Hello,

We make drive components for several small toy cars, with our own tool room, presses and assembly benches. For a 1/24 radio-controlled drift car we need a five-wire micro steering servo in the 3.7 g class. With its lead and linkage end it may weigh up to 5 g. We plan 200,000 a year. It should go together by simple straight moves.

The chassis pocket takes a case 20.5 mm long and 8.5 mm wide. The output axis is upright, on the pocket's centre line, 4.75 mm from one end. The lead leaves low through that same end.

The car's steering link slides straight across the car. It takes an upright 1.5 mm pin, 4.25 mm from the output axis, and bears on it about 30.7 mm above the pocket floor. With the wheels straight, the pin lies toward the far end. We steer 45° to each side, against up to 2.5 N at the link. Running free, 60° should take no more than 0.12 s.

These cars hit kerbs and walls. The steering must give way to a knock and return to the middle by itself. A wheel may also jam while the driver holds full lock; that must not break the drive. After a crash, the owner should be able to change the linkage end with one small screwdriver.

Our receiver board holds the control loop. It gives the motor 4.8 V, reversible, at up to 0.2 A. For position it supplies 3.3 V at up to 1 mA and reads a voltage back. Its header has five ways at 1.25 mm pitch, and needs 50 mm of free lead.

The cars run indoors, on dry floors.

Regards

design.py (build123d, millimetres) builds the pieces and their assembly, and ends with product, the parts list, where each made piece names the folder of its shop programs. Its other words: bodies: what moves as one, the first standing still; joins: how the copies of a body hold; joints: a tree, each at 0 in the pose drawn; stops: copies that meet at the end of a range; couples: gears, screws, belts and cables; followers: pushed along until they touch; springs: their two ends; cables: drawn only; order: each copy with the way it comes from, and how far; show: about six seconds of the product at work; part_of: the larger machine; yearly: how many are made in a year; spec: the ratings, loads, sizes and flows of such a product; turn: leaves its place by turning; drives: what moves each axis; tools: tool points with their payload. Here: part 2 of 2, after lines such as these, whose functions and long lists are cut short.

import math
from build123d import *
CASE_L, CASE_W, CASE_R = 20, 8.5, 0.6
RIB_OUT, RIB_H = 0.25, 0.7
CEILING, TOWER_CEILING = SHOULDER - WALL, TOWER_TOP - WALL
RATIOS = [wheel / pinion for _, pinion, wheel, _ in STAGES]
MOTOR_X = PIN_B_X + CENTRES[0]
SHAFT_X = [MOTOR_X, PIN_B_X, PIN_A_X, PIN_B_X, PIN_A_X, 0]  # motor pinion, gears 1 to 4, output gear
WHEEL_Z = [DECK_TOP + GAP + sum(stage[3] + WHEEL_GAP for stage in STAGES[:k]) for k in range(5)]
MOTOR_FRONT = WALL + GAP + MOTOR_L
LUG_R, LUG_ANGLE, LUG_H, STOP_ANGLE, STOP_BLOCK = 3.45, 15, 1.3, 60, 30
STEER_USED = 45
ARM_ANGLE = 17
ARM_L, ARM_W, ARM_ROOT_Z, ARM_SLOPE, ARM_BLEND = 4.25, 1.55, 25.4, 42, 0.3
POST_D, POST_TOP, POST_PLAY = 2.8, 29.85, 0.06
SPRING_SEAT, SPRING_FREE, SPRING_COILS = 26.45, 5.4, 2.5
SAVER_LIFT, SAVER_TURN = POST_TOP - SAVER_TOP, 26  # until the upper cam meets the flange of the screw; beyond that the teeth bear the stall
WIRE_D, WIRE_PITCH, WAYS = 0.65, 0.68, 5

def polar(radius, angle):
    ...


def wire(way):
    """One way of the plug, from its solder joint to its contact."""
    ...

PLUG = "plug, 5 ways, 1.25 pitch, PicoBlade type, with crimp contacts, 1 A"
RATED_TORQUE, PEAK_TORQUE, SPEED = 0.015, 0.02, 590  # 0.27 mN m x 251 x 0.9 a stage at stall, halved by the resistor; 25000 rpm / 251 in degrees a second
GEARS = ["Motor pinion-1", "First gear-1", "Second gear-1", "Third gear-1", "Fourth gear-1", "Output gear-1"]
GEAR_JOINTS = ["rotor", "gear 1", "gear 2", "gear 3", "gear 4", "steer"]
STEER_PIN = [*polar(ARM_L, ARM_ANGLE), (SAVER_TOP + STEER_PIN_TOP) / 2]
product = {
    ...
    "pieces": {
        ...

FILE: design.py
        # Housing and contacts come ready crimped onto the five wires, as one lead
        "Plug housing": {"bought": PLUG, "material": "PA66", "finish": "white plastic"},
        "Plug contact": {"bought": PLUG, "material": "phosphor bronze", "finish": "tin"},
    },
    "bodies": {
        "case": ["Middle case-1"],
        "rotor": ["Motor shaft-1", "Motor pinion-1"],
        **{GEAR_JOINTS[k]: [GEARS[k]] for k in range(1, 5)},
        "output": ["Output gear-1", "Potentiometer shaft-1", "Lower cam-1", "Saver screw-1", "Saver spring-1"],
        "arm": ["Upper cam-1"],
    },
    "joins": [
        # The potentiometer's glue sets once the output gear is on and has centred it in its seat.
        # The motor is also a push fit between its beads, and the potentiometer is keyed by its flat
        ["Motor can-1", "Middle case-1", "glue"],
        ["Series resistor-1", "Motor can-1", "glue"],  # soldered to the motor's tag, which holds it as glue would
        ["Potentiometer body-1", "Middle case-1", "glue"],
        # Each of these is pressed onto a knurl. The lower cam is pushed onto its spline and clamped by the saver screw.
        ["Long gear pin-1", "Middle case-1", "press"],
        ["Short gear pin-1", "Middle case-1", "press"],
        ["Motor pinion-1", "Motor shaft-1", "press"],
        ["Output gear-1", "Potentiometer shaft-1", "press"],
    ],
    "joints": [
        # The car steers 45 degrees each way, and the stops stand at 60; the potentiometer would go on to 100.
        {"name": "steer", "type": "hinge", "on": "case", "moves": "output", "at": [0, 0, TOWER_CEILING], "axis": [0, 0, 1],
         "range": [-STOP_ANGLE - ARM_ANGLE, STOP_ANGLE - ARM_ANGLE]},
        # Turn and slide are one motion, up either flank of the V; the spring brings the arm back to the middle
        {"name": "saver", "type": "turn-slide", "on": "output", "moves": "arm", "at": [0, 0, SPRING_SEAT], "axis": [0, 0, 1],
         "range": {"slide": [0, SAVER_LIFT], "turn": [-SAVER_TURN, SAVER_TURN]}},
        {"name": "rotor", "type": "hinge", "on": "case", "moves": "rotor", "at": [MOTOR_X, 0, MOTOR_FRONT], "axis": [0, 0, 1]},
        *[{"name": GEAR_JOINTS[k], "type": "hinge", "on": "case", "moves": GEAR_JOINTS[k], "at": [SHAFT_X[k], 0, WHEEL_Z[k - 1]], "axis": [0, 0, 1]} for k in range(1, 5)],
    ],
    "couples": [{"follows": GEAR_JOINTS[k], "drive": GEAR_JOINTS[k + 1], "ratio": -RATIOS[k], "between": [GEARS[k], GEARS[k + 1]]} for k in range(4, -1, -1)],
    "followers": [{"joint": "saver.slide", "between": ["Upper cam-1", "Lower cam-1"], "toward": -1}],
    "springs": [{"copy": "Saver spring-1", "from": ["arm", [0, 0, SPRING_SEAT]], "to": ["output", [0, 0, POST_TOP]]}],
    "stops": [
        *[{"joint": "steer", "at": side * STOP_ANGLE - ARM_ANGLE, "between": ["Output gear-1", "Top cover-1"]} for side in (-1, 1)],
        {"joint": "saver.slide", "at": SAVER_LIFT, "between": ["Upper cam-1", "Saver screw-1"]},
    ],
    "drives": [{"joint": "steer", "by": ["Motor can-1", "Motor shaft-1"], "rated": RATED_TORQUE, "peak": PEAK_TORQUE, "speed": SPEED, "brake": False}],
    "tools": [{"on": "Upper cam-1", "at": STEER_PIN, "payload_kg": 0.25}],  # no weight, but a sideways push of 2.5 N on the steering link
    # Supply and control are on the car's board, through the plug; its H-bridge cuts the drive.
    #   Motor rail: 4.8 V, reversible, 0.06 A at the rated torque, 0.07 A at stall. Red (way 4), through the resistor, and black (way 5) to the motor's tags.
    #   Sensor rail: 3.3 V, 0.7 mA. Brown (way 1) and white (way 3) to the track's ends; orange (way 2) from the wiper to the board's analogue input.
    # The wires are soldered to tag, resistor and lugs, and get a spot of glue behind the tongue. Solder, glue and squeezed sleeves are not drawn
    "cables": [wire(way) for way in range(WAYS)],
    "order": [
        {"put": ["Middle case-1"]},
        {"group": "motor", "steps": [
            {"put": ["Motor can-1", "Motor shaft-1"]},
            {"put": ["Motor pinion-1"], "from": [0, 0, 1], "travel": 3},
            {"put": ["Series resistor-1"], "from": [0, 0, 1], "travel": 3}]},
        {"put": ["@motor"], "from": [0, 0, -1], "travel": 14},
        {"put": ["Potentiometer body-1", "Potentiometer shaft-1"], "from": [0, 0, -1], "travel": 19},
        # The lead is soldered on here; its plug hangs on the wires alone
        {"put": ["Plug housing-1", *[f"Plug contact-{way + 1}" for way in range(WAYS)]], "from": [0, 0, 1], "travel": 10},
        {"put": ["Long gear pin-1", "Short gear pin-1"], "from": [0, 0, 1], "travel": 6},
        # The potentiometer's shaft is centred, and backed from below, while the output gear is pressed on.
        *[{"put": [gear], "from": [0, 0, 1], "travel": 10} for gear in GEARS[1:]],
        {"put": ["Top cover-1"], "from": [0, 0, 1], "travel": 12},
        {"put": ["Bottom cover-1"], "from": [0, 0, -1], "travel": 6},
        {"put": ["Case screw-1", "Case screw-2"], "from": [0, 0, -1], "travel": 17},
        {"put": ["Lower cam-1"], "from": [0, 0, 1], "travel": 4},
        {"put": ["Upper cam-1"], "from": [0, 0, 1], "travel": 7},
        {"put": ["Saver spring-1"], "from": [0, 0, 1], "travel": 7},
        {"put": ["Saver screw-1"], "from": [0, 0, 1], "travel": 11},
    ],
    "show": [
        {"move": {"steer": -STEER_USED - ARM_ANGLE}, "seconds": 1.2},
        {"move": {"steer": STEER_USED - ARM_ANGLE}, "seconds": 1.5},
        {"move": {"steer": -ARM_ANGLE}, "seconds": 0.8},
        {"move": {"saver.turn": SAVER_TURN}, "seconds": 0.6},
        {"move": {"saver.turn": -SAVER_TURN}, "seconds": 0.9},
        {"move": {"saver.turn": 0}, "seconds": 0.5},
        {"move": {"steer": 0}, "seconds": 0.5},
    ],
    "part_of": "1/24 radio-controlled drift car",
    "spec": {
        "grams": 3.7,
        "volts": 4.8,
        "size": [CASE_L + 2 * RIB_OUT, CASE_W, None],
        # With the wheels jammed, the saver can run to its end and the motor stalls.
        "loads": [{"on": "Upper cam-1", "newtons": 1000 * PEAK_TORQUE / ARM_L, "way": [*polar(1, ARM_ANGLE + 90), 0], "at": STEER_PIN},
                  {"joint": "steer", "newton_metres": PEAK_TORQUE}],
    },
}
